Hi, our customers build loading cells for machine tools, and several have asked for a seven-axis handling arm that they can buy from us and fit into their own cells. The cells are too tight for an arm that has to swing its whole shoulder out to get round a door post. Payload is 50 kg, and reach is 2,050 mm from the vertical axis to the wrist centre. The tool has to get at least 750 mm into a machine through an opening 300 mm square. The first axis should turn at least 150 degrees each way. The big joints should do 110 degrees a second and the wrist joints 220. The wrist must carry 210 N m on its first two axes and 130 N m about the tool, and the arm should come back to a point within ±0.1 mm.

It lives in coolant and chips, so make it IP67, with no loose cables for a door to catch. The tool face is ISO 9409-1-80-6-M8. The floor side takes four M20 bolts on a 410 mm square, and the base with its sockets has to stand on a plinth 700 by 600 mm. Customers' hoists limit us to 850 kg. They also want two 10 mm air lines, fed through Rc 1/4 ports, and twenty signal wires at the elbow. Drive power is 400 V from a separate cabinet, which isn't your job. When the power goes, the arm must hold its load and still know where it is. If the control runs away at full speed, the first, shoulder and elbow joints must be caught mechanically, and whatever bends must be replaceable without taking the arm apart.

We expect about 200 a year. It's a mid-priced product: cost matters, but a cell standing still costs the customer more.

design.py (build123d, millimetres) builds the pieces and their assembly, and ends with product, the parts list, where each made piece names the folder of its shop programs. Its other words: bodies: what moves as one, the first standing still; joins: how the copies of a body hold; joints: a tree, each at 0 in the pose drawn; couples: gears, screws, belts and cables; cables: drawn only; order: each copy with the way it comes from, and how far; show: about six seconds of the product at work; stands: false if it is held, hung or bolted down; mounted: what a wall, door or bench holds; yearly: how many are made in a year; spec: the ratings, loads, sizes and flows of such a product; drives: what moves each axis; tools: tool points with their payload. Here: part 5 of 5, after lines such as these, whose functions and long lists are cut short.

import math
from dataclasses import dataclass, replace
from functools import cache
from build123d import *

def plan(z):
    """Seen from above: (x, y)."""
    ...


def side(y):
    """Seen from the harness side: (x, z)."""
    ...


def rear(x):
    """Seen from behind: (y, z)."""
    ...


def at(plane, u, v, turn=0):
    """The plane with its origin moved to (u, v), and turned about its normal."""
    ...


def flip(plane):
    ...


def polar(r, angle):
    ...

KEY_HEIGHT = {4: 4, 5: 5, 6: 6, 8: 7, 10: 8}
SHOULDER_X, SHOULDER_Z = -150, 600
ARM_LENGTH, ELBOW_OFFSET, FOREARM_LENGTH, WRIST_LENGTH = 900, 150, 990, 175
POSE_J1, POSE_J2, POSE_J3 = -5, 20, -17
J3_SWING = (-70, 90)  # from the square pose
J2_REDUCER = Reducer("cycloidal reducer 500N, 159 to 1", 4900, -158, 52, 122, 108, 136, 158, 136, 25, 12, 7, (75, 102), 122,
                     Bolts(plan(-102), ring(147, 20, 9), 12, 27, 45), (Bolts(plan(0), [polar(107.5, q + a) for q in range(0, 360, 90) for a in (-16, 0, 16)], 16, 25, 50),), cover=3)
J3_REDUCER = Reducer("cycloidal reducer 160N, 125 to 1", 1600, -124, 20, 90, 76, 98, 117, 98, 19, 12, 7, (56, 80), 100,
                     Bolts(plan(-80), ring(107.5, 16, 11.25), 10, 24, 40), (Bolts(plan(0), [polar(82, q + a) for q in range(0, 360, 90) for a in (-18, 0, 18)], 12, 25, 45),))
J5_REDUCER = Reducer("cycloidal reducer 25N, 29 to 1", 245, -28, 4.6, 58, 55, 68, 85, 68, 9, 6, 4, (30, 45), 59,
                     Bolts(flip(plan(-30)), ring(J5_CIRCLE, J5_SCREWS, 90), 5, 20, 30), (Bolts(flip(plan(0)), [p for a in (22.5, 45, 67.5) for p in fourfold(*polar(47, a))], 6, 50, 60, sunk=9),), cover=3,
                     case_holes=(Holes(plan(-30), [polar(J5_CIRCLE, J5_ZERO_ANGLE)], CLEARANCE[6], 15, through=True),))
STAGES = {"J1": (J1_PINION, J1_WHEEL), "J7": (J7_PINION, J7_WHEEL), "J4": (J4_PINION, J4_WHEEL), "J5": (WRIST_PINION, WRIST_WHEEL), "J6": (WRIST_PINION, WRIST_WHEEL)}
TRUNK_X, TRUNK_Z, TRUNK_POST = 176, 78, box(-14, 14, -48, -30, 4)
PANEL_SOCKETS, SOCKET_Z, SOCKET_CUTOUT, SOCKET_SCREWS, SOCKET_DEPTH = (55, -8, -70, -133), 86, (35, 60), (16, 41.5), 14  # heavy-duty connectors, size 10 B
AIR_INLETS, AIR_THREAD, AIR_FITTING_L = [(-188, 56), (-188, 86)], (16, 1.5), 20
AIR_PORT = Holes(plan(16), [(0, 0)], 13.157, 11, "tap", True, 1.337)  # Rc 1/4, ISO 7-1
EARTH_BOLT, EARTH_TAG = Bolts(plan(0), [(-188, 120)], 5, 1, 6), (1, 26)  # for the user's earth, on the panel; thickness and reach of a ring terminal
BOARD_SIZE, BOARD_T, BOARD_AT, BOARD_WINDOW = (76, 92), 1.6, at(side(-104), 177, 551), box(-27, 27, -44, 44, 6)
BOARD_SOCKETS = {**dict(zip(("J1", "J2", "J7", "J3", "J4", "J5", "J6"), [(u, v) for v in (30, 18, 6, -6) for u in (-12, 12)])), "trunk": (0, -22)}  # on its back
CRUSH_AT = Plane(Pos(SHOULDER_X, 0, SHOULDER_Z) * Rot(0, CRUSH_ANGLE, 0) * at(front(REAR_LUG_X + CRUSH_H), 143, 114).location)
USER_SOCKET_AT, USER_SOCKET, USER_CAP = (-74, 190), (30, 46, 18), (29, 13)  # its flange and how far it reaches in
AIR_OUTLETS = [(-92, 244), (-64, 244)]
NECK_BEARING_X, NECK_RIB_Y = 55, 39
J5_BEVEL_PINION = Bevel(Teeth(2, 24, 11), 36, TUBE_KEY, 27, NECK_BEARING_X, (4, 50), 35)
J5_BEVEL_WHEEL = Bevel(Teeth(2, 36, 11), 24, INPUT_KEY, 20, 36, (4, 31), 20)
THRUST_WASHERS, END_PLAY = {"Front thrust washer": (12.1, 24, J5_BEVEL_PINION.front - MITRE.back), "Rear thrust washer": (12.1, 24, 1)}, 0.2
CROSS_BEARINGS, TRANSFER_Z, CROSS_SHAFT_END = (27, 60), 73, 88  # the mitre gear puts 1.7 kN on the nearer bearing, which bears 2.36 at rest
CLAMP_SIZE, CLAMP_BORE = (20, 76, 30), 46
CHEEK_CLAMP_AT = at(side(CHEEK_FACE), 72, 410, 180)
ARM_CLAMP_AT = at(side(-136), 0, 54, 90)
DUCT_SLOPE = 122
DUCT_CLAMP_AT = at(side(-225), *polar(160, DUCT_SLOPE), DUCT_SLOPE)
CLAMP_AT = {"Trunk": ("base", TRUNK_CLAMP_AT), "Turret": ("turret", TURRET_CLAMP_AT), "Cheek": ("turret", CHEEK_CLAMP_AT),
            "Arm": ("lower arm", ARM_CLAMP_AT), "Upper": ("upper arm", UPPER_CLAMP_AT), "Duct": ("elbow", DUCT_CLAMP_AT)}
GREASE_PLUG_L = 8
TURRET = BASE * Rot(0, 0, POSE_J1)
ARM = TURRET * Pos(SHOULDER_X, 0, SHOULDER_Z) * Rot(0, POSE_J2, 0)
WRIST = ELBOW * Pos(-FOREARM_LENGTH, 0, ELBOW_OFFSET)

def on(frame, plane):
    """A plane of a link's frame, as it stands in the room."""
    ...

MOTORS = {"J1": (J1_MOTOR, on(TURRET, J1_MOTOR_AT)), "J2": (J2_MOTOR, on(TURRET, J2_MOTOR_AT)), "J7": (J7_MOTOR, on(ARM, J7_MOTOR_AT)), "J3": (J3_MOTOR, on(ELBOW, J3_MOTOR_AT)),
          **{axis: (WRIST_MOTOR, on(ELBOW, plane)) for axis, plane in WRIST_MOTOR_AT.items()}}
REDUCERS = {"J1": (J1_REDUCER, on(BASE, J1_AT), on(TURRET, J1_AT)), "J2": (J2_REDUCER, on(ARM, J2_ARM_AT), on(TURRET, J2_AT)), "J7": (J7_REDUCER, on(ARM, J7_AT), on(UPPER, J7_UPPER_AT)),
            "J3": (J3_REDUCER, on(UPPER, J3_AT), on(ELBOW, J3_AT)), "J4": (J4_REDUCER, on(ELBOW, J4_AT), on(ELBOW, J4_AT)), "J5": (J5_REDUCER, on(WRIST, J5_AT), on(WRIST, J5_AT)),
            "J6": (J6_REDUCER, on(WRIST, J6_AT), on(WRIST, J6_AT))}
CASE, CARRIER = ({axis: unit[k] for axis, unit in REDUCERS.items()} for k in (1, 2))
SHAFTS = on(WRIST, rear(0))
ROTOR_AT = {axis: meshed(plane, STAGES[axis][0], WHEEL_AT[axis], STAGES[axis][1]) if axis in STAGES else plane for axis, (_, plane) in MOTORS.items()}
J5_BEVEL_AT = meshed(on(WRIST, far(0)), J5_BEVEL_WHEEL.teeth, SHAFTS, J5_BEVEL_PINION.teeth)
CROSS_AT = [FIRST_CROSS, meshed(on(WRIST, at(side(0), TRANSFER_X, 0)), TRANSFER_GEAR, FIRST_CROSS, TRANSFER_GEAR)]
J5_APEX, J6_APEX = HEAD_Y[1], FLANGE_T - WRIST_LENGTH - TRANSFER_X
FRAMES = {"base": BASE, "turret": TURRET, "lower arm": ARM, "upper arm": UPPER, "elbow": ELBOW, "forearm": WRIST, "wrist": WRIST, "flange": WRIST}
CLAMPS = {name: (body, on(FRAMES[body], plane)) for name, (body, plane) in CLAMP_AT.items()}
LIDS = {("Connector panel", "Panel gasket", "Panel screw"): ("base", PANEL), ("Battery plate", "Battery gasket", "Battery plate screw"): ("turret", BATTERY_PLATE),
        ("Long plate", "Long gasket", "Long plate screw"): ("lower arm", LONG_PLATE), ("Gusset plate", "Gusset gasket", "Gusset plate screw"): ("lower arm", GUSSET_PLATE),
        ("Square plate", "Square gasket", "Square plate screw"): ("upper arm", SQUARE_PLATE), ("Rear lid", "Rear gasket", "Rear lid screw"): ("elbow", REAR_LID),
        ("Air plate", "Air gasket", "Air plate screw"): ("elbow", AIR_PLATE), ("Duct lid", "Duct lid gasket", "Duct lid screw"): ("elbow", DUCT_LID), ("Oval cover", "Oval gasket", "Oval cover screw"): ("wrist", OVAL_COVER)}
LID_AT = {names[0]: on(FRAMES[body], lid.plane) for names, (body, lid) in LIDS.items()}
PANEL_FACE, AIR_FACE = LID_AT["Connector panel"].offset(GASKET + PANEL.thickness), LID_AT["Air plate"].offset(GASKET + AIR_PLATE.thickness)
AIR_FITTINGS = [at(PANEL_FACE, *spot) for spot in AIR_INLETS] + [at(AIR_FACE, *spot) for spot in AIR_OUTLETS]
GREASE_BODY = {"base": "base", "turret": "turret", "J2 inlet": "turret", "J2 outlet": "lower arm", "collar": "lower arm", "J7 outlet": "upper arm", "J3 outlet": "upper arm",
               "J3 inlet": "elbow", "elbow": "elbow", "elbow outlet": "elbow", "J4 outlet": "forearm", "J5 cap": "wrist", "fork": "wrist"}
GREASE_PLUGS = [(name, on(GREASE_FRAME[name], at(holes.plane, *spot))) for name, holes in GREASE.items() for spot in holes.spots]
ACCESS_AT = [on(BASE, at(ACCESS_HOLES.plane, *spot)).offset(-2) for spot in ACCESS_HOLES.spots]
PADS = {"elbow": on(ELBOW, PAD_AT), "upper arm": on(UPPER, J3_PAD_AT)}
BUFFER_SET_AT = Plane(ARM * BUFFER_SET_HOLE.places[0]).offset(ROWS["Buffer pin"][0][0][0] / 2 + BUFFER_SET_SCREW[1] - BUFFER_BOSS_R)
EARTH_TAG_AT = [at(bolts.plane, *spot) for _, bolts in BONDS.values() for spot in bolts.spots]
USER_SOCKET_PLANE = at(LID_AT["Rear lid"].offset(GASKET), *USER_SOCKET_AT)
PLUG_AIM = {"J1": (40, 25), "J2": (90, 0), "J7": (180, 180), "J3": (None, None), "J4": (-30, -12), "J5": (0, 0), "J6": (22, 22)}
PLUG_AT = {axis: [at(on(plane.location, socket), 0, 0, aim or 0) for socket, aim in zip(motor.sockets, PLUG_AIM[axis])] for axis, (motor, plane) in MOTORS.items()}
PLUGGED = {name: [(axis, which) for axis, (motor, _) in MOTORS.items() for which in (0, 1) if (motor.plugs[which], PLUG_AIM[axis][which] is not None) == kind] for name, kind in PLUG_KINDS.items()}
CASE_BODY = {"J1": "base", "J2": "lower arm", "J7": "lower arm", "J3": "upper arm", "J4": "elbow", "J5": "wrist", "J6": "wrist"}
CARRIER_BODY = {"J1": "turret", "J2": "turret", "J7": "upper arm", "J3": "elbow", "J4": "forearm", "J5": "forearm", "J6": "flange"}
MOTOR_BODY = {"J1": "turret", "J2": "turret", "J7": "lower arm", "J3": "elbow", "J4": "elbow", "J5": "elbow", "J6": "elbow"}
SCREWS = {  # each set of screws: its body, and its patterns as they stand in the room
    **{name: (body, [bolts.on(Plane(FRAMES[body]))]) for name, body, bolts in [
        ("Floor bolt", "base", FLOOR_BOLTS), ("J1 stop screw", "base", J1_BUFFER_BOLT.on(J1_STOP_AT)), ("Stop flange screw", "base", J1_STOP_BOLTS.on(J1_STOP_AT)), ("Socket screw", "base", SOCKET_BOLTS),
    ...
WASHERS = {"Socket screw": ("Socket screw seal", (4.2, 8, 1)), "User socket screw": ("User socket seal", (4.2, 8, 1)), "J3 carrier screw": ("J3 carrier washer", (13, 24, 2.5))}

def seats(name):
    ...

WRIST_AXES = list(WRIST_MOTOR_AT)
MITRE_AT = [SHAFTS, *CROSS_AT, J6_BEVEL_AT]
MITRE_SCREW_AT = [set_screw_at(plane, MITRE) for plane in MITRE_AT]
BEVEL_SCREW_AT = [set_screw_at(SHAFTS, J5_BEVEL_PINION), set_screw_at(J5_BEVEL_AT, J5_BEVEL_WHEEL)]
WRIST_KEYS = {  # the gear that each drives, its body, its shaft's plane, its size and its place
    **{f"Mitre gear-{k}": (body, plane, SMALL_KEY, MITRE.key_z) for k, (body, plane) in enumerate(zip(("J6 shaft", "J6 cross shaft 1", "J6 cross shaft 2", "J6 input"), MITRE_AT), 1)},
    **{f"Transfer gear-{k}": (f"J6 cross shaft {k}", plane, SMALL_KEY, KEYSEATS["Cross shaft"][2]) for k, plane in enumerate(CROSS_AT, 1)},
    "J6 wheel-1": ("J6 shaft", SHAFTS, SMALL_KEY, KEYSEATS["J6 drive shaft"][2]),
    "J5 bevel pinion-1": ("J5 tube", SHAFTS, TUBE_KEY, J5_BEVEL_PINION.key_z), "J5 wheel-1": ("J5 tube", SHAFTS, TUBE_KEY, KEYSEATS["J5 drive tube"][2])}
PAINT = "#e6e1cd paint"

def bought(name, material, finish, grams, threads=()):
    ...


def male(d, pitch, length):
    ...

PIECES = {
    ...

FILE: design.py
    **{name: bought("taper screw plug DIN906 M10x1, steel, hexagon socket 5", "mild steel S235", finish, 3.8, male(10, 1, GREASE_PLUG_L)) for name, finish in (("Grease plug", PAINT), ("Flange plug", "blackened steel"))},
    "Harness socket": bought("heavy-duty connector, size 10 B, bulkhead housing with gasket and keyed insert for contacts of 10 to 63 A, IP67, 690 V", "aluminium", "grey paint", 190),
    "Air fitting": bought("bulkhead push-in fitting M16x1.5, Rc 1/4 to 10 mm tube, 10 bar", "brass", "nickel", 38, male(*AIR_THREAD, 5) + AIR_PORT.threads),
}


def copies(name, *numbers):
    """The named copies of a piece; of a set of screws, all."""
    return [f"{name}-{k}" for k in numbers or range(1, len(seats(name)) + 1)]


def washers_under(name):
    return copies(WASHERS[name][0], *range(1, len(seats(name)) + 1)) if name in WASHERS else []


def ones(*names):
    return [f"{name}-1" for name in names]


def motor_case(axis):
    prefix, k = ("Wrist", WRIST_AXES.index(axis) + 1) if axis in WRIST_AXES else (axis, 1)
    return [f"{prefix} motor {part}-{k}" for part in ("stator", "brake", "encoder")] + copies(f"{prefix} motor bearing", 2 * k - 1, 2 * k)


def reducer_case(axis):
    return ones(f"{axis} reducer case", f"{axis} output seal") + copies(f"{axis} main bearing", 1, 2)


ROTOR = {axis: motor_case(axis)[0].replace("stator", "rotor") for axis in MOTORS}
MOTOR_KEY = {"J1": "Key 8x40-1", "J2": "Key 10x50-1", "J7": "Key 8x40-2", "J3": "Key 8x40-3", "J4": "Key 6x25-1", "J5": "Key 6x25-2", "J6": "Key 6x25-3"}
END_WASHER = {"J1": "Large end washer-1", "J7": "Large end washer-2", "J4": "Small end washer-1", "J5": "Small end washer-2", "J6": "Small end washer-3"}
MOTOR_PLUGS = {axis: [f"{name}-{k}" for name, places in PLUGGED.items() for k, (motor, _) in enumerate(places, 1) if motor == axis] for axis in MOTORS}
BODIES = {
    "base": ones("Base", "J1 cable tube", "J1 stop", "J1 buffer", "Earth washer") + copies("Access plug", 1, 2) + copies("Buffer washer", 2) + copies("Earth terminal", 1, 2, 3) + copies("Floor washer", 1, 2, 3, 4)
            + copies("Harness socket", 1, 2, 3, 4) + copies("Air fitting", 1, 2),
    "turret": ones("Turret", "J1 tube seal", "Box foot gasket", "Motor box", "Box lid gasket", "Box lid", "Battery board", "Drum gasket", "Drum cover", "Cheek", "Cheek sleeve", "Cheek gasket", "Cheek cover", "Crush tube")
              + copies("Cheek dowel", 1, 2),
    "lower arm": ones("Lower arm", "Cheek seal", "Buffer pin", "J2 buffer", "Buffer washer", "Buffer set screw", "Collar", "J7 cable tube") + copies("Collar dowel", 1, 2),
    "upper arm": ones("Upper arm", "J7 tube seal", "Duct seal") + copies("Earth terminal", 4),
    "elbow": ones("Elbow housing", "Elbow cap gasket", "Elbow cap", "Duct foot gasket", "Side duct", "Duct sleeve", "Bearing 6000 outer ring", "User socket", "User socket cap") + copies("Duct dowel", 1, 2) + copies("Air fitting", 3, 4),
    "forearm": ones("Root ring", "Root seal", "Forearm", "Tip seal", "Wrist neck", "Bearing sleeve", "Trunnion seal", "Bearing 6807 outer ring") + copies("Bearing 6006 outer ring", 1, 2)
               + copies("Root dowel", 1, 2) + copies("Wrist dowel", 1, 2),
    "wrist": ones("Wrist fork", "J5 cap", "Bearing 6807 inner ring") + copies("Bearing cartridge", 1, 2) + copies("Bearing 6001 outer ring", 1, 2, 3, 4),
    "flange": ones("Tool flange", "Flange plug", "Flange dowel"),
    **{f"{axis} rotor": [ROTOR[axis], MOTOR_KEY[axis], *([f"{axis} pinion-1", END_WASHER[axis]] if axis in END_WASHER else [f"{axis} reducer input-1"])] for axis in MOTORS},
    "J1 input": ones("J1 reducer input", "J1 centre wheel"), "J7 input": ones("J7 reducer input", "J7 centre wheel"), "J4 input": ones("J4 reducer input", "J4 wheel", "Bearing 6805 outer ring"),
    "J5 tube": ones("J5 drive tube", "J5 wheel", "J5 bevel pinion", "J5 pinion shim", "Bevel set screw", "Circlip 25", "Needle spacer", "Bearing 6805 inner ring") + copies("Needle cup", 1, 2, 3) + copies("Bearing 6006 inner ring", 1, 2),
    "J5 input": ones("J5 reducer input", "J5 bevel wheel", "J5 wheel shim", "Key 5x20") + copies("Bevel set screw", 2),
    "J6 shaft": ones("J6 drive shaft", "J6 wheel", "Mitre gear", "Mitre shim", "Mitre set screw", "Bearing 6000 inner ring", *THRUST_WASHERS) + copies("Circlip 12", 3) + copies("Needle cage", 1, 2, 3),
    **{f"J6 cross shaft {k}": [f"Cross shaft-{k}", f"Transfer gear-{k}", f"Circlip 12-{k}", f"Mitre gear-{k + 1}", f"Mitre shim-{k + 1}", f"Mitre set screw-{k + 1}"] + copies("Bearing 6001 inner ring", 2 * k - 1, 2 * k) for k in (1, 2)},
    "J6 input": ["J6 reducer input-1", "Mitre gear-4", "Mitre shim-4", "Mitre set screw-4"],
}
for k, body in enumerate(PADS, 1):
    BODIES[body] += copies("Stop pad", k) + copies("Pad screw", 2 * k - 1, 2 * k)
for k, (body, *_) in enumerate(WRIST_KEYS.values(), 1):
    BODIES[body] += copies("Key 4x16", k)
for name, (body, _) in SCREWS.items():
    BODIES[body] += copies(name) + washers_under(name)
for k, (body, _) in enumerate(CLAMPS.values(), 1):
    BODIES[body] += copies("Harness clamp", 2 * k - 1, 2 * k) + copies("Harness wrap", k)
for names, (body, _) in LIDS.items():
    BODIES[body] += ones(*names[:2])
for k, (name, _) in enumerate(GREASE_PLUGS, 1):
    BODIES[GREASE_BODY[name]] += copies("Grease plug", k)
for axis in REDUCERS:
    BODIES[CASE_BODY[axis]] += reducer_case(axis) + ones(f"{axis} O-ring")
    BODIES[CARRIER_BODY[axis]] += ones(f"{axis} reducer carrier")
    BODIES[MOTOR_BODY[axis]] += motor_case(axis) + MOTOR_PLUGS[axis]

# What has no word here: every screw goes in with threadlocker, which also seals the threads that lead into a closed room; metal faces between
# housings, and the cable tubes' seats, take liquid gasket; the screws of reducers, motors, collar and stops are class 12.9
JOINS = [[a, b, "press"] for a, b in [
    ("J1 cable tube-1", "Base-1"), ("J7 cable tube-1", "Collar-1"), ("J1 tube seal-1", "Turret-1"), ("Cheek seal-1", "Lower arm-1"), ("J7 tube seal-1", "Upper arm-1"), ("Duct seal-1", "Upper arm-1"),
    ("Trunnion seal-1", "Wrist neck-1"), ("Collar dowel-1", "Lower arm-1"), ("Collar dowel-2", "Lower arm-1"), ("Needle cup-1", "J5 drive tube-1"), ("Needle cup-2", "J5 drive tube-1"), ("Needle cup-3", "J5 drive tube-1"),
    ("Cheek sleeve-1", "Cheek-1"), ("Duct sleeve-1", "Side duct-1"), ("Cheek dowel-1", "Turret-1"), ("Cheek dowel-2", "Turret-1"), ("Duct dowel-1", "Elbow housing-1"), ("Duct dowel-2", "Elbow housing-1"),
    ("Root seal-1", "Root ring-1"), ("Tip seal-1", "Forearm-1"), ("Bearing 6006 inner ring-1", "J5 drive tube-1"), ("Bearing 6006 inner ring-2", "J5 drive tube-1"),
    ("Bearing 6805 inner ring-1", "J5 drive tube-1"), ("Bearing 6000 inner ring-1", "J6 drive shaft-1"), *[(f"Bearing 6001 inner ring-{k}", f"Cross shaft-{(k + 1) // 2}") for k in (1, 2, 3, 4)],
    ("Bearing 6807 outer ring-1", "Wrist neck-1"), ("Flange dowel-1", "J6 reducer carrier-1"),
    ("Root dowel-1", "Root ring-1"), ("Root dowel-2", "Root ring-1"), ("Wrist dowel-1", "Forearm-1"), ("Wrist dowel-2", "Forearm-1")]]
JOINS += [[f"Harness wrap-{k}", half, "clamp"] for k in range(1, len(CLAMPS) + 1) for half in copies("Harness clamp", 2 * k - 1, 2 * k)]


def numbers(vector):
    return [round(v, 4) for v in vector]


def hinge(name, parent, child, plane, travel=None):
    return {"name": name, "type": "hinge", "on": parent, "moves": child, "at": numbers(plane.origin), "axis": [round(v, 7) for v in plane.z_dir], **({"range": travel} if travel else {})}


# The ranges are the controller's. J1 meets its stop 4 degrees past each end, J2 its buffer and its crush tube 1 past the ends, and J3 a pad 1 past each end.
JOINTS = [
    hinge("J1", "base", "turret", CASE["J1"], [-165 - POSE_J1, 165 - POSE_J1]), hinge("J2", "turret", "lower arm", CASE["J2"], [-120 - POSE_J2, 55 - POSE_J2]),
    hinge("J7", "lower arm", "upper arm", CASE["J7"], [-190, 190]), hinge("J3", "upper arm", "elbow", CASE["J3"], [end - POSE_J3 for end in J3_SWING]),
    hinge("J4", "elbow", "forearm", CASE["J4"], [-360, 360]), hinge("J5", "forearm", "wrist", flip(CASE["J5"]), [-125, 125]), hinge("J6", "wrist", "flange", CASE["J6"], [-450, 450]),
    *[hinge(f"{axis} rotor", MOTOR_BODY[axis], f"{axis} rotor", ROTOR_AT[axis].offset(-10)) for axis in MOTORS],
    hinge("J1 input", "turret", "J1 input", CARRIER["J1"].offset(-20)), hinge("J7 input", "lower arm", "J7 input", CASE["J7"].offset(-50)), hinge("J4 input", "elbow", "J4 input", CASE["J4"].offset(-40)),
    hinge("J5 tube", "forearm", "J5 tube", SHAFTS.offset(NECK_BEARING_X + 6)), hinge("J5 input", "forearm", "J5 input", J5_BEVEL_AT.offset(J5_APEX + 20)),
    hinge("J6 shaft", "forearm", "J6 shaft", SHAFTS.offset(J5_BEVEL_PINION.front + 6)),
    *[hinge(f"J6 cross shaft {k}", "wrist", f"J6 cross shaft {k}", plane.offset(CROSS_BEARINGS[0] + 3)) for k, plane in enumerate(CROSS_AT, 1)],
    hinge("J6 input", "wrist", "J6 input", CASE["J6"].offset(-30)),
]


def couple(follows, drive, ratio, follower, driver, **more):
    return {"follows": follows, "drive": drive, "ratio": round(ratio, 6), "between": [follower, driver], **more}


def stage(axis):
    return STAGES[axis][1].count / STAGES[axis][0].count


J5_BEVEL_RATIO = J5_BEVEL_WHEEL.teeth.count / J5_BEVEL_PINION.teeth.count
# The wrist is coupled: the J5 motor also turns with J4, and the J6 motor with J4 and J5. A couple takes one drive, so each gives its own axis' ratio alone
COUPLES = [
    *[couple(f"{axis} input", axis, REDUCERS[axis][0].ratio, f"{axis} reducer input-1", f"{axis} reducer carrier-1", unit=True) for axis in ("J1", "J7", "J4", "J6")],
    couple("J5 input", "J5", J5_REDUCER.ratio, "J5 reducer input-1", "J5 reducer case-1", unit=True),
    couple("J2 rotor", "J2", -J2_REDUCER.ratio, "J2 reducer input-1", "J2 reducer case-1", unit=True), couple("J3 rotor", "J3", J3_REDUCER.ratio, "J3 reducer input-1", "J3 reducer carrier-1", unit=True),
    couple("J1 rotor", "J1 input", stage("J1"), "J1 pinion-1", "J1 centre wheel-1"), couple("J7 rotor", "J7 input", -stage("J7"), "J7 pinion-1", "J7 centre wheel-1"),
    couple("J4 rotor", "J4 input", -stage("J4"), "J4 pinion-1", "J4 wheel-1"),
    couple("J5 tube", "J5 input", -J5_BEVEL_RATIO, "J5 bevel pinion-1", "J5 bevel wheel-1"), couple("J5 rotor", "J5 tube", stage("J5"), "J5 pinion-1", "J5 wheel-1"),
    couple("J6 cross shaft 2", "J6 input", -1, "Mitre gear-3", "Mitre gear-4"), couple("J6 cross shaft 1", "J6 cross shaft 2", -1, "Transfer gear-1", "Transfer gear-2"),
    couple("J6 shaft", "J6 cross shaft 1", -1, "Mitre gear-1", "Mitre gear-2"), couple("J6 rotor", "J6 shaft", stage("J6"), "J6 pinion-1", "J6 wheel-1"),
]


def drive(axis, efficiency, peak, speed, **more):
    """Rated at what the motor gives through its gearing, or at what the reducer bears if that is less."""
    reducer = REDUCERS[axis][0]
    ratio = abs(reducer.ratio) * (stage(axis) if axis in STAGES else 1) * (J5_BEVEL_RATIO if axis == "J5" else 1)
    rated = min(MOTORS[axis][0].torque * ratio * efficiency, reducer.torque)
    return {"joint": axis, "by": [motor_case(axis)[0], ROTOR[axis]], "rated": 10 * int(rated / 10), "peak": peak, "speed": speed, "brake": True, **more}


# peak: what the reducer bears in speeding up and braking. The controller sets each ramp by pose and load, so that the tilt on J1, J7 and J4 keeps under their running
# limits of 8,820, 3,920 and 1,850 N m; the peaks of J2 and J3, met in an emergency stop, give 13,400, 7,100 and 3,300, under the momentary limits of twice those.
DRIVES = [drive("J1", 0.8, 4900, 175), drive("J2", 0.85, 12000, 140), drive("J7", 0.8, 2940, 130), drive("J3", 0.85, 4000, 165),
          drive("J4", 0.8, 660, 255), drive("J5", 0.72, 610, 255, **{"with": "J4"}), drive("J6", 0.65, 370, 370, **{"with": "J5"})]


def step(parts, plane, travel, **more):
    """Parts that come down onto a plane."""
    return {"put": [parts] if isinstance(parts, str) else parts, "from": numbers(plane.z_dir), "travel": travel, **more}


def fasten(*names):
    sets = [(name, SCREWS[name][1][0]) for name in names]
    return [step(parts, bolts.plane, bolts.length + bolts.sunk + 2) for name, bolts in sets for parts in (washers_under(name), copies(name)) if parts]


def fasten_from_side(name):
    """Screws under an overhang: each comes in toward the middle of its pattern, then down its hole."""
    bolts = SCREWS[name][1][0]
    return [{"put": [copy], "path": [numbers(bolts.plane.z_dir * (bolts.length + 2)), numbers(bolts.plane.from_local_coords(Vector(spot).normalized() * 150) - bolts.plane.origin)]}
            for copy, spot in zip(copies(name), bolts.spots)]


def group(name, first, *steps):
    return {"group": name, "steps": [{"put": [first] if isinstance(first, str) else first}, *steps]}


def close(plate, built=None):
    names = next(names for names in LIDS if names[0] == plate)
    return [step(ones(names[1]), LID_AT[plate], 20), step(built or ones(plate), LID_AT[plate], 40), *fasten(names[2])]


def key_step(name, plane):
    return step(name, Plane((0, 0, 0), z_dir=plane.x_dir), 12)


def reducer_group(axis, *steps):
    return group(f"{axis} reducer", reducer_case(axis) + ones(f"{axis} reducer carrier", f"{axis} reducer input"), step(f"{axis} O-ring-1", flip(CASE[axis]), 30), *steps)


def mount_motor(axis):
    plane = ROTOR_AT[axis]
    pinion = [step(f"{axis} pinion-1", plane, 60), step(END_WASHER[axis], plane, 10), *fasten(f"{axis} pinion screw")] if axis in END_WASHER else []
    return [group(f"{axis} motor", motor_case(axis) + [ROTOR[axis]], key_step(MOTOR_KEY[axis], plane), *pinion), step(f"@{axis} motor", flip(plane), 320), *fasten(f"{axis} motor screw")]


def connect(*axes):
    return [step(MOTOR_PLUGS[axis], PLUG_AT[axis][0], 100 if axis == "J1" else 12) for axis in axes]


def connect_inward(axis):
    """Plugs whose sockets point into the housing: each passes beside its socket, crosses over and is drawn back onto it."""
    return [{"put": [plug], "path": [numbers(plane.z_dir * 10), numbers(plane.y_dir * way * 40 - plane.x_dir * 14), numbers(plane.z_dir * -120)]}
            for plug, plane, way in zip(MOTOR_PLUGS[axis], PLUG_AT[axis], (1, -1))]


def plugs(*names):
    return [step(f"Grease plug-{k}", plane, 10) for k, (name, plane) in enumerate(GREASE_PLUGS, 1) if name in names]


def clamp(name, *path, over=None):
    """The two halves of a harness clamp. One that lies out of line with its opening takes a path, in the frame of its link; over: the upper half's own, over the wrap."""
    k, (body, plane) = list(CLAMPS).index(name), CLAMPS[name]
    paths = [[numbers((FRAMES[body] * Pos(*move)).position - FRAMES[body].position) for move in moves] for moves in (path, over or path)]
    ways = [{"path": moves} for moves in paths] if path else [{"from": numbers(plane.z_dir), "travel": 130}] * 2
    lower, upper = ({"put": [half], **way} for half, way in zip(copies("Harness clamp", 2 * k + 1, 2 * k + 2), ways))
    return [lower, {"put": copies("Harness wrap", k + 1), "in_place": "wound"}, upper, *fasten(f"{name} clamp screw")]


def stop_pad(body):
    k, plane = list(PADS).index(body) + 1, PADS[body]
    return [step(f"Stop pad-{k}", plane, 10), step(copies("Pad screw", 2 * k - 1, 2 * k), plane, 40)]


def key_for(gear):
    """A key comes along its shaft, just clear of it, and is laid into its seat."""
    _, plane, key, z = WRIST_KEYS[gear]
    way = -1 if z < CROSS_BEARINGS[1] else 1
    return {"put": copies("Key 4x16", list(WRIST_KEYS).index(gear) + 1), "path": [numbers(plane.x_dir * KEY_HEIGHT[key.width]), numbers(plane.z_dir * way * 30)]}


def mitre(k):
    plane = flip(MITRE_AT[k - 1])
    return [step(f"Mitre shim-{k}", plane, 22), key_for(f"Mitre gear-{k}"), step(f"Mitre gear-{k}", plane, 22), step(f"Mitre set screw-{k}", MITRE_SCREW_AT[k - 1], 8)]


def needles(k):
    return [f"Needle cup-{k}", f"Needle cage-{k}"]


def rings(size, k):
    return [f"Bearing {size} outer ring-{k}", f"Bearing {size} inner ring-{k}"]


def cross_shaft(k):
    plane = CROSS_AT[k - 1]
    return [group(f"cross shaft {k}", f"Cross shaft-{k}", step(rings("6001", 2 * k - 1), plane, 65), *mitre(k + 1)),
            group(f"cartridge {k}", f"Bearing cartridge-{k}", step(f"@cross shaft {k}", flip(plane), 70), step(rings("6001", 2 * k), plane, 30), key_for(f"Transfer gear-{k}")),
            step(f"@cartridge {k}", plane, 90)]


def transfer_gear(k):
    plane = CROSS_AT[k - 1]
    return [step(f"Transfer gear-{k}", plane, 25), step(f"Circlip 12-{k}", plane, 6)]


UP, ARM_UP, LEFT, FORWARD = plan(0), on(ARM, plan(0)), on(TURRET, side(0)), flip(SHAFTS)
RIGHT = flip(LEFT)
# The harness is drawn through the hollow joints before its clamps close, and the grease rooms are filled last, through their plugs; neither is a step here
ORDER = [
    {"put": ["Base-1"]},
    step(copies("Floor washer", 1, 2, 3, 4), UP, 10), *fasten("Floor bolt"), *plugs("base"), step("J1 cable tube-1", UP, 70),
    reducer_group("J1", step("J1 centre wheel-1", UP, 10), *fasten("J1 wheel screw")), step("@J1 reducer", UP, 200), *fasten("J1 case screw"),
    step("J1 stop-1", UP, 60), *fasten("Stop flange screw"), step("J1 buffer-1", UP, 35), step("Buffer washer-2", UP, 10), *fasten("J1 stop screw"),
    group("turret", "Turret-1", step("J1 tube seal-1", flip(UP), 100)), step("@turret", UP, 110), *fasten("J1 carrier screw", "J1 sunk screw"), *plugs("turret", "J2 inlet"), *mount_motor("J1"),
    step("Crush tube-1", on(TURRET, CRUSH_AT), 20), *fasten("Crush tube screw"), step(copies("Cheek dowel", 1, 2), LEFT, 14), reducer_group("J2"),
    group("lower arm", "Lower arm-1", step("@J2 reducer", RIGHT, 280), *fasten("J2 case screw"), *plugs("J2 outlet"), step("Cheek seal-1", LEFT, 20),
          step("Buffer pin-1", RIGHT, 90), step("Buffer set screw-1", BUFFER_SET_AT, 18), step("J2 buffer-1", RIGHT, 35), step("Buffer washer-1", RIGHT, 10), *fasten("Buffer screw"), step(copies("Collar dowel", 1, 2), ARM_UP, 14)),
    step("@lower arm", LEFT, 450), *fasten("J2 carrier screw"), *mount_motor("J2"),
    group("collar", "Collar-1", step("J7 cable tube-1", ARM_UP, 90), *plugs("collar"), *mount_motor("J7"), *connect("J7")), step("@collar", ARM_UP, 230), *fasten("Collar screw", "Collar under screw"),
    reducer_group("J7"), reducer_group("J3"),
    group("upper arm", "Upper arm-1", step("J7 tube seal-1", flip(ARM_UP), 40), step("@J7 reducer", flip(ARM_UP), 20), *fasten("J7 carrier screw"), step("J7 centre wheel-1", flip(ARM_UP), 10),
          *fasten("J7 wheel screw"), step("@J3 reducer", RIGHT, 60), *fasten("J3 case screw"), *plugs("J7 outlet", "J3 outlet"), step("Duct seal-1", LEFT, 20), *stop_pad("upper arm")),
    step("@upper arm", ARM_UP, 170), *fasten_from_side("J7 case screw"),
    group("elbow", "Elbow housing-1", *plugs("J3 inlet", "elbow", "elbow outlet"), *stop_pad("elbow")),
    step("@elbow", RIGHT, 360), *fasten("J3 carrier screw"), *mount_motor("J3"),
    reducer_group("J4", step("J4 wheel-1", SHAFTS, 10), *fasten("J4 wheel screw"),
                  group("root ring", "Root ring-1", step("Root seal-1", SHAFTS, 12), step(copies("Root dowel", 1, 2), FORWARD, 8), *plugs("J4 outlet")), step("@root ring", FORWARD, 10), *fasten("J4 carrier screw"),
                  group("drive tube", "J5 drive tube-1", step(needles(3), SHAFTS, 15), step(needles(2), FORWARD, 45), step("Needle spacer-1", FORWARD, 35), step(needles(1), FORWARD, 15),
                        step(rings("6006", 2), SHAFTS, 180)), step("@drive tube", FORWARD, 180),
                  step(rings("6805", 1), SHAFTS, 35), key_for("J5 wheel-1"), step("J5 wheel-1", SHAFTS, 30), step("Circlip 25-1", SHAFTS, 6),
                  group("drive shaft", "J6 drive shaft-1", step("Rear thrust washer-1", SHAFTS, 32), key_for("J6 wheel-1"), step("J6 wheel-1", SHAFTS, 30), step("Circlip 12-3", SHAFTS, 12), step(rings("6000", 1), SHAFTS, 10)),
                  step("@drive shaft", SHAFTS, 890)),
    step("@J4 reducer", FORWARD, 120), *fasten("J4 case screw"), *mount_motor("J4"), *mount_motor("J5"), *mount_motor("J6"),
    step("Forearm-1", FORWARD, 720), *fasten("Forearm screw"), step(copies("Wrist dowel", 1, 2), FORWARD, 8), step("Tip seal-1", FORWARD, 165), step("Bearing sleeve-1", FORWARD, 160), step(rings("6006", 1), FORWARD, 65),
    step("J5 pinion shim-1", FORWARD, 50), key_for("J5 bevel pinion-1"), step("J5 bevel pinion-1", FORWARD, 50), step("Bevel set screw-1", BEVEL_SCREW_AT[0], 8), step("Front thrust washer-1", FORWARD, 22), *mitre(1),
    group("neck", "Wrist neck-1", step(rings("6807", 1), LEFT, 25), step("Trunnion seal-1", LEFT, 10)), step("@neck", FORWARD, 165), *fasten_from_side("Wrist screw"), step("Wrist fork-1", FORWARD, 160),
    reducer_group("J5", step("J5 wheel shim-1", LEFT, 25), key_step("Key 5x20-1", J5_BEVEL_AT), step("J5 bevel wheel-1", LEFT, 25), step("Bevel set screw-2", BEVEL_SCREW_AT[1], 8)), step("@J5 reducer", RIGHT, 60), *fasten("J5 carrier screw"),
    step("J5 cap-1", RIGHT, 25), *fasten("J5 case screw"), *plugs("J5 cap", "fork"),
    *cross_shaft(1), *cross_shaft(2), *fasten("Cartridge screw"), *transfer_gear(1), *transfer_gear(2), *close("Oval cover"),
    reducer_group("J6", step("Flange dowel-1", FORWARD, 8), *mitre(4)), step("@J6 reducer", FORWARD, 50), *fasten("J6 case screw"),
    step("Tool flange-1", FORWARD, 10), *fasten("J6 carrier screw"), step("Flange plug-1", FORWARD, 16),
    group("cheek", "Cheek-1", step("Cheek sleeve-1", RIGHT, 30)), step("@cheek", LEFT, 40), *fasten("Cheek screw"),
    group("side duct", "Side duct-1", step("Duct sleeve-1", RIGHT, 30)), step(copies("Duct dowel", 1, 2), LEFT, 16), step("Duct foot gasket-1", LEFT, 50), step("@side duct", LEFT, 60), *fasten("Duct screw"),
    *clamp("Trunk", (170, 0, 0), over=[(0, 25, 0), (170, 0, 0)]), step(copies("Access plug", 1, 2), ACCESS_AT[0], 14),
    *clamp("Turret", (150, 0, 0), (0, 105, 0), (0, 0, 130), over=[(0, -25, 0), (60, 0, 0), (0, 55, 0), (90, 0, 0), (0, 105, 0), (0, 0, 130)]),
    step("Box foot gasket-1", UP, 150), step("Motor box-1", UP, 150), step(copies("Motor box screw"), UP, 160), step("Battery board-1", LEFT, 45), *fasten("Board screw"),
    *clamp("Arm", (0, 0, -ARM_CLAMP_AT.origin.Z), (0, -150, 0)), *clamp("Cheek"), *clamp("Upper"), *clamp("Duct", tuple(DUCT_CLAMP_AT.x_dir * -150), (0, -150, 0)),
    step("Earth terminal-4", LEFT, 110), step("Upper bonding screw-1", LEFT, 110), *connect("J1", "J2", *WRIST_AXES), *connect_inward("J3"),
    group("panel", "Connector panel-1", step(copies("Harness socket", 1, 2, 3, 4), PANEL_FACE, 20), *fasten("Socket screw"), step(copies("Air fitting", 1, 2), PANEL_FACE, 25),
          step("Earth washer-1", PANEL_FACE, 5), *fasten("Earth screw"), step("Earth terminal-3", flip(PANEL_FACE), 10), *fasten("Panel bonding screw")),
    step(copies("Earth terminal", 1, 2), PANEL_FACE, 80), step(copies("Bonding screw"), PANEL_FACE, 80), *close("Connector panel", "@panel"), *close("Air plate"), step(copies("Air fitting", 3, 4), AIR_FACE, 25),
    group("rear lid", "Rear lid-1", step("User socket-1", flip(USER_SOCKET_PLANE), 20), *fasten("User socket screw"), step("User socket cap-1", USER_SOCKET_PLANE, 15)), *close("Rear lid", "@rear lid"),
    *close("Duct lid"), *close("Square plate"), *close("Gusset plate"), *close("Long plate"), *close("Battery plate"),
    step("Elbow cap gasket-1", RIGHT, 30), step("Elbow cap-1", RIGHT, 40), *fasten("Elbow cap screw"), step("Drum gasket-1", RIGHT, 100), step("Drum cover-1", RIGHT, 100), *fasten("Drum cover screw"),
    step("Box lid gasket-1", UP, 20), step("Box lid-1", UP, 30), {"put": copies("Box lid screw"), "path": [[0, 0, 80], numbers(RIGHT.z_dir * 450)]},

    step("Cheek gasket-1", LEFT, 70), step("Cheek cover-1", LEFT, 70), *fasten("Cheek cover screw"),
]

# The harness's way through the arm: corners, and places where cables join or leave, each in the frame of its link
# The bundle is drawn spread out and without its ties, which bind each cable to it where the cable leaves
# It twists between its clamps, and is clamped with each joint at the middle of its range. Free length, and twist in degrees a metre:
# J1 636 and 259, J2 486 and 180, J7 916 and 207, J3 398 and 201; the cables are robot torsion cable for 360. No cable leaves it where it twists
BUNDLE_R = 42
BUNDLE_Y = {name: plane.offset(CLAMP_SIZE[2]).origin.Y for name, (_, plane) in CLAMP_AT.items()}
WINDOW_X, CHEEK_Z, BOW_Y, DUCT_NECK = 138, CHEEK_CLAMP_AT.origin.Z, -292, polar(195, DUCT_SLOPE)
ROUTE = {
    "panel": ("base", 222, 0, TRUNK_Z), "under J1": ("base", 0, 0, TRUNK_Z), "over J1": ("turret", 0, 0, 388), "turret clamp": ("turret", -12, BUNDLE_Y["Turret"], CHEEK_Z),
    "fork": ("turret", 119, BUNDLE_Y["Turret"], CHEEK_Z), "duct": ("turret", WINDOW_X, BUNDLE_Y["Turret"], CHEEK_Z), "window": ("turret", WINDOW_X, BUNDLE_Y["Cheek"], CHEEK_Z),
    "cheek foot": ("turret", -20, BUNDLE_Y["Cheek"], CHEEK_Z), "slack bow": ("turret", -182, BOW_Y, 530), "cheek": ("turret", SHOULDER_X, BOW_Y, SHOULDER_Z),
    "hub": ("lower arm", 0, BUNDLE_Y["Arm"], 0), "column": ("lower arm", 0, BUNDLE_Y["Arm"], 90),
    "beside J7 motor": ("lower arm", -100, BUNDLE_Y["Arm"], 230), "gusset": ("lower arm", -100, -50, 336), "under J7": ("lower arm", 0, 0, 336),
    "over J7": ("upper arm", 0, 0, -238), "square plate": ("upper arm", 0, BUNDLE_Y["Upper"], -238), "head": ("upper arm", 0, BUNDLE_Y["Upper"], 0),
    "side duct": ("elbow", 0, BUNDLE_Y["Duct"], 0), "duct neck": ("elbow", DUCT_NECK[0], BUNDLE_Y["Duct"], DUCT_NECK[1]),
    "duct head": ("elbow", -114, BUNDLE_Y["Duct"], 228), "elbow": ("elbow", -114, -87, 228), "box": ("elbow", -20, -87, 228),
}


def spot(body, x, y, z):
    return body, (FRAMES[body] * Pos(x, y, z)).position


def strand(place, first, last):
    """The corners, from first to last, of a cable that lies in the bundle at place (y and z from its middle, in the base), each but the last with the radius of the cable's own bend there."""
    points = [spot(*corner) for corner in ROUTE.values()]
    ways = [(b[1] - a[1]).normalized() for a, b in zip(points, points[1:])]
    offset, corners = Vector(0, *place), {}
    for name, (body, point), before, after in zip(ROUTE, points, ways[:1] + ways, ways + ways[-1:]):
        mean = before + after
        shift = offset - before * (offset.dot(mean) / before.dot(mean))
        corners[name] = body, point + shift, BUNDLE_R - offset.dot((after - before * after.dot(before)).normalized()) if (after - before).length > 1e-6 else 0
        offset = shift - after * shift.dot(after)
    names = list(ROUTE)
    *within, leaving = [corners[name] for name in names[names.index(first):names.index(last) + 1]]
    return [*within, leaving[:2]]


def lead(body, plane, start, length):
    """The end of a cable that leaves along a plane's normal, and its first corner."""
    return [(body, plane.offset(start).origin), (body, plane.offset(start + length).origin)]


def plug_lead(axis, which, length):
    """The last corner and the end of a motor's power (0) or encoder (1) cable."""
    plane, body, plug = PLUG_AT[axis][which], MOTOR_BODY[axis], MOTORS[axis][0].plugs[which]
    reach, height, _ = plug.spout
    return (lead(body, plane, plug.straight, length) if PLUG_AIM[axis][which] is None else lead(body, on(plane.location, at(rear(0), 0, height)), reach, length))[::-1]


def tag_lead(k, length):
    """The end of an earth lead in its ring terminal, and its first corner."""
    return lead("upper arm" if k == 3 else "base", on(EARTH_TAG_AT[k].location, at(rear(0), 0, 3)), EARTH_TAG[1], length)


def panel_lead(socket, u, v, length=24):
    return lead("base", flip(at(PANEL_FACE, PANEL_SOCKETS[socket] + u, SOCKET_Z + v)), SOCKET_DEPTH, length)


def board_lead(name, length):
    return lead("turret", on(TURRET, flip(at(BOARD_AT, *BOARD_SOCKETS[name]))), 0, length)


def cable(d, finish, *corners):
    """A cable from the first corner to the last; it takes each between them in an arc of a little over three diameters, or with the bundle."""
    ways = [(b[1] - a[1]).normalized() for a, b in zip(corners, corners[1:])]
    through = [(corners[0][0], corners[0][1], ways[0])]
    for (body, point, *bend), before, after in zip(corners[1:], ways, ways[1:]):
        tangent = max([3.1 * d, *bend]) * math.tan(math.radians(before.get_angle(after)) / 2)
        through += [(body, point - before * tangent, before), (body, point + after * tangent, after)] if tangent > 1 else []
    through.append((corners[-1][0], corners[-1][1], ways[-1]))
    return {"d": d, "finish": finish, "through": [[body, numbers(point), numbers(way)] for body, point, way in through]}


def motor_end(axis, which):
    """From the bundle to a motor's plug."""
    apart = 12 - 24 * which
    corners = {
        "J1": [[("turret", 200, -84, 376), ("turret", 226, 20, 520)], []][which],
        "J2": [[("turret", 127, -48, 434), ("turret", 44, -12, 374), ("turret", 44, 112, 374), ("turret", SHOULDER_X, 92, 376)], [("turret", 40, 126, 400), ("turret", -96, 126, 420), ("turret", -100, 150, 490)]][which],
        "J7": [("lower arm", -48, -146 - 8 * which, 150)],
        "J3": [("elbow", 90 + 10 * which, -84, 203), ("elbow", 90 + 10 * which, 100 + 20 * which, 85)],
        "J4": [("elbow", 124, -84, 176 - 12 * which), ("elbow", 124, -20, 166 - 10 * which)],
        "J5": [("elbow", 60, -88, 245 + apart)],
        "J6": [("elbow", 124, -84, 208 - 12 * which)],
    }[axis]
    length = {"J1": 68, "J2": 58 - 28 * which, "J7": 38, "J3": 44 + 2 * which, "J4": 30, "J5": 50, "J6": 40}[axis]
    return [spot(*corner) for corner in corners] + plug_lead(axis, which, length)


# Each power cable's diameter, its socket and its place there, its place in the bundle, and where it leaves the bundle. The encoders' cables take the places of the three that leave in the turret
POWER = {"J1": (13, (1, 6, 14), (6, 14), "fork"), "J2": (17, (0, 0, 0), (13, 0.5), "fork"), "J7": (10, (2, 8, -2), (2, -9.5), "column"), "J3": (11, (1, -8, 2), (-16, -1.5), "box"),
         "J4": (9, (2, -8, -18), (-10.5, -12), "box"), "J5": (9, (2, 8, -18), (11.5, -13), "box"), "J6": (9, (2, -8, 7), (-6, -3.5), "box")}
ENCODER = {"J7": ((13, 5), "column"), "J3": ((9, -2), "box"), "J4": ((16, -2), "box"), "J5": ((6, 14), "box"), "J6": ((-6, 15.5), "box")}
AIR_PLACES, TRUNK_PLACE, USER_PLACE, EARTH_PLACE = [(-14, 9), (-2.5, 5.5)], (-6, 15.5), (-3.5, -17.5), (-17, -9.5)


def power_cable(axis):
    d, contacts, place, last = POWER[axis]
    return cable(d, "orange rubber", *panel_lead(*contacts), *strand(place, "panel", last), *motor_end(axis, 0))


def encoder_cable(axis, k):
    start = board_lead(axis, 50 - 3 * k)
    if axis == "J1":
        return cable(5, "green rubber", *start, *plug_lead(axis, 1, 70))
    drop = spot("turret", 150 + 6 * k, -44 - 3 * k, 440 - 6 * k)
    if axis == "J2":
        return cable(5, "green rubber", *start, drop, spot("turret", 122, -58, 398), spot("turret", 30, -56, 404), *motor_end(axis, 1))
    return cable(5, "green rubber", *start, drop, *strand(ENCODER[axis][0], "duct", ENCODER[axis][1]), *motor_end(axis, 1))


def air_tube(k, finish):
    x = -AIR_OUTLETS[k][0]
    return cable(10, finish, *lead("base", flip(AIR_FITTINGS[k]), AIR_FITTING_L - 12, 36), *strand(AIR_PLACES[k], "panel", "box"),
                 spot("elbow", x, -88, 286), spot("elbow", x, 22, 286), *lead("elbow", flip(AIR_FITTINGS[2 + k]), AIR_FITTING_L - 12, 30)[::-1])


# Supply, all from the controller's cabinet through the four sockets of the base:
#   400 V three-phase from seven servo amplifiers, one screened cable to each motor: three phases, earth and a brake pair, with cores for 90 C
#     axis         rated and peak   cores     motor's plug   socket and its contacts
#     J2           21 and 54 A      6 mm2     M40, 70 A      1, 63 A
#     J1           12 and 30 A      2.5 mm2   M23, 30 A      2, 40 A
#     J3           9 and 23 A       1.5 mm2   M23, 30 A      2, 40 A
#     J7           7 and 14 A       1 mm2     M17, 20 A      3, 16 A
#     J4, J5, J6   3 and 8 A        0.5 mm2   M17, 20 A      3, 10 A
#     J2 gives 1.65 N m/A, so at 140 degrees a second it induces 368 V; J1 and J3 are wound alike and turn slower, the others give 1.45 N m/A and induce 343 V at most
#   24 V, 6 A for the seven spring-applied brakes, from the cabinet's brake relays, through the brake pairs
#   5 V, 2 A and the serial lines of the seven absolute encoders: socket 4, the trunk cable to the battery board, and one cable from there to each encoder's M12 plug
#   3.6 V, 0.5 mA from the two lithium cells on the battery board keeps the encoders' turn counts while the 5 V is off
#   24 V, 1 A for the user's twenty wires: socket 4 to the 24-way socket in the elbow's rear lid; air at 4.9 bar: two tubes from the base to the elbow
#   The emergency stop, gate and enabling switches are the cabinet's: its two contactors cut the 400 V and the brakes' 24 V. The arm has no fan or other sensor.
#   The cabinet's breakers and the amplifiers' current limits protect the cables and motors
#   Earth: each motor's earth core earths its link; the last three leads, the first and third from socket 2 and the second from terminal to terminal, earth the base, the panel with the user's earth screw, and the upper arm
CABLES = [
    *[power_cable(axis) for axis in POWER], *[encoder_cable(axis, k) for k, axis in enumerate(POWER)],
    cable(10, "green rubber", *panel_lead(3, 0, 14), *strand(TRUNK_PLACE, "panel", "fork"), spot("turret", 196, -110, 372), spot("turret", 196, -56, 470), *board_lead("trunk", 46)[::-1]),
    cable(8, "grey rubber", *panel_lead(3, 0, -14), *strand(USER_PLACE, "panel", "box"), *lead("elbow", flip(USER_SOCKET_PLANE), USER_SOCKET[2], 40)[::-1]),
    air_tube(0, "white plastic"), air_tube(1, "black plastic"),
    cable(5, "yellow rubber", *panel_lead(1, -10, 23, 18), spot("base", 296, -50, 136), spot("base", 296, -130, 136), *tag_lead(0, 24)[::-1]),
    cable(5, "yellow rubber", *tag_lead(1, 20), *tag_lead(2, 20)[::-1]),
    cable(4, "yellow rubber", *panel_lead(1, -6, -22), *strand(EARTH_PLACE, "panel", "over J7"), *tag_lead(3, 24)[::-1]),
]

product = {
    "name": "Seven-axis handling robot arm, 50 kg",
    "yearly": 200,
    "pieces": PIECES,
    "bodies": BODIES,
    "joins": JOINS,
    "joints": JOINTS,
    "couples": COUPLES,
    "drives": DRIVES,
    "tools": [{"on": "Tool flange-1", "at": numbers((WRIST * Pos(-WRIST_LENGTH, 0, 0)).position), "payload_kg": 50}],
    "cables": CABLES,
    "order": ORDER,
    "show": [
        {"move": {"J1": 45, "J2": -55, "J3": 5, "J5": -45}, "seconds": 1.5},
        {"move": {"J2": -70, "J3": -5, "J5": -20, "J6": 90}, "seconds": 0.8},
        {"move": {"J2": -20, "J3": 10, "J5": -75}, "seconds": 1},
        {"move": {"J1": -125, "J2": -45, "J7": 70, "J3": -10, "J4": -90, "J5": 55, "J6": -180}, "seconds": 2},
        {"move": {"J1": 0, "J2": 0, "J7": 0, "J3": 0, "J4": 0, "J5": 0, "J6": 0}, "seconds": 1.7},
    ],
    "stands": False,
    "mounted": ["Base-1", *copies("Floor bolt")],
    "spec": {"grams": 745000, "volts": 400, "ip": 67, "mates": [["Tool flange-1", "PCD 80"], ["Base-1", "holes 410"]],
             "loads": [{"joint": axis, "newton_metres": torque} for axis, torque in (("J4", 210), ("J5", 210), ("J6", 130))]},
}
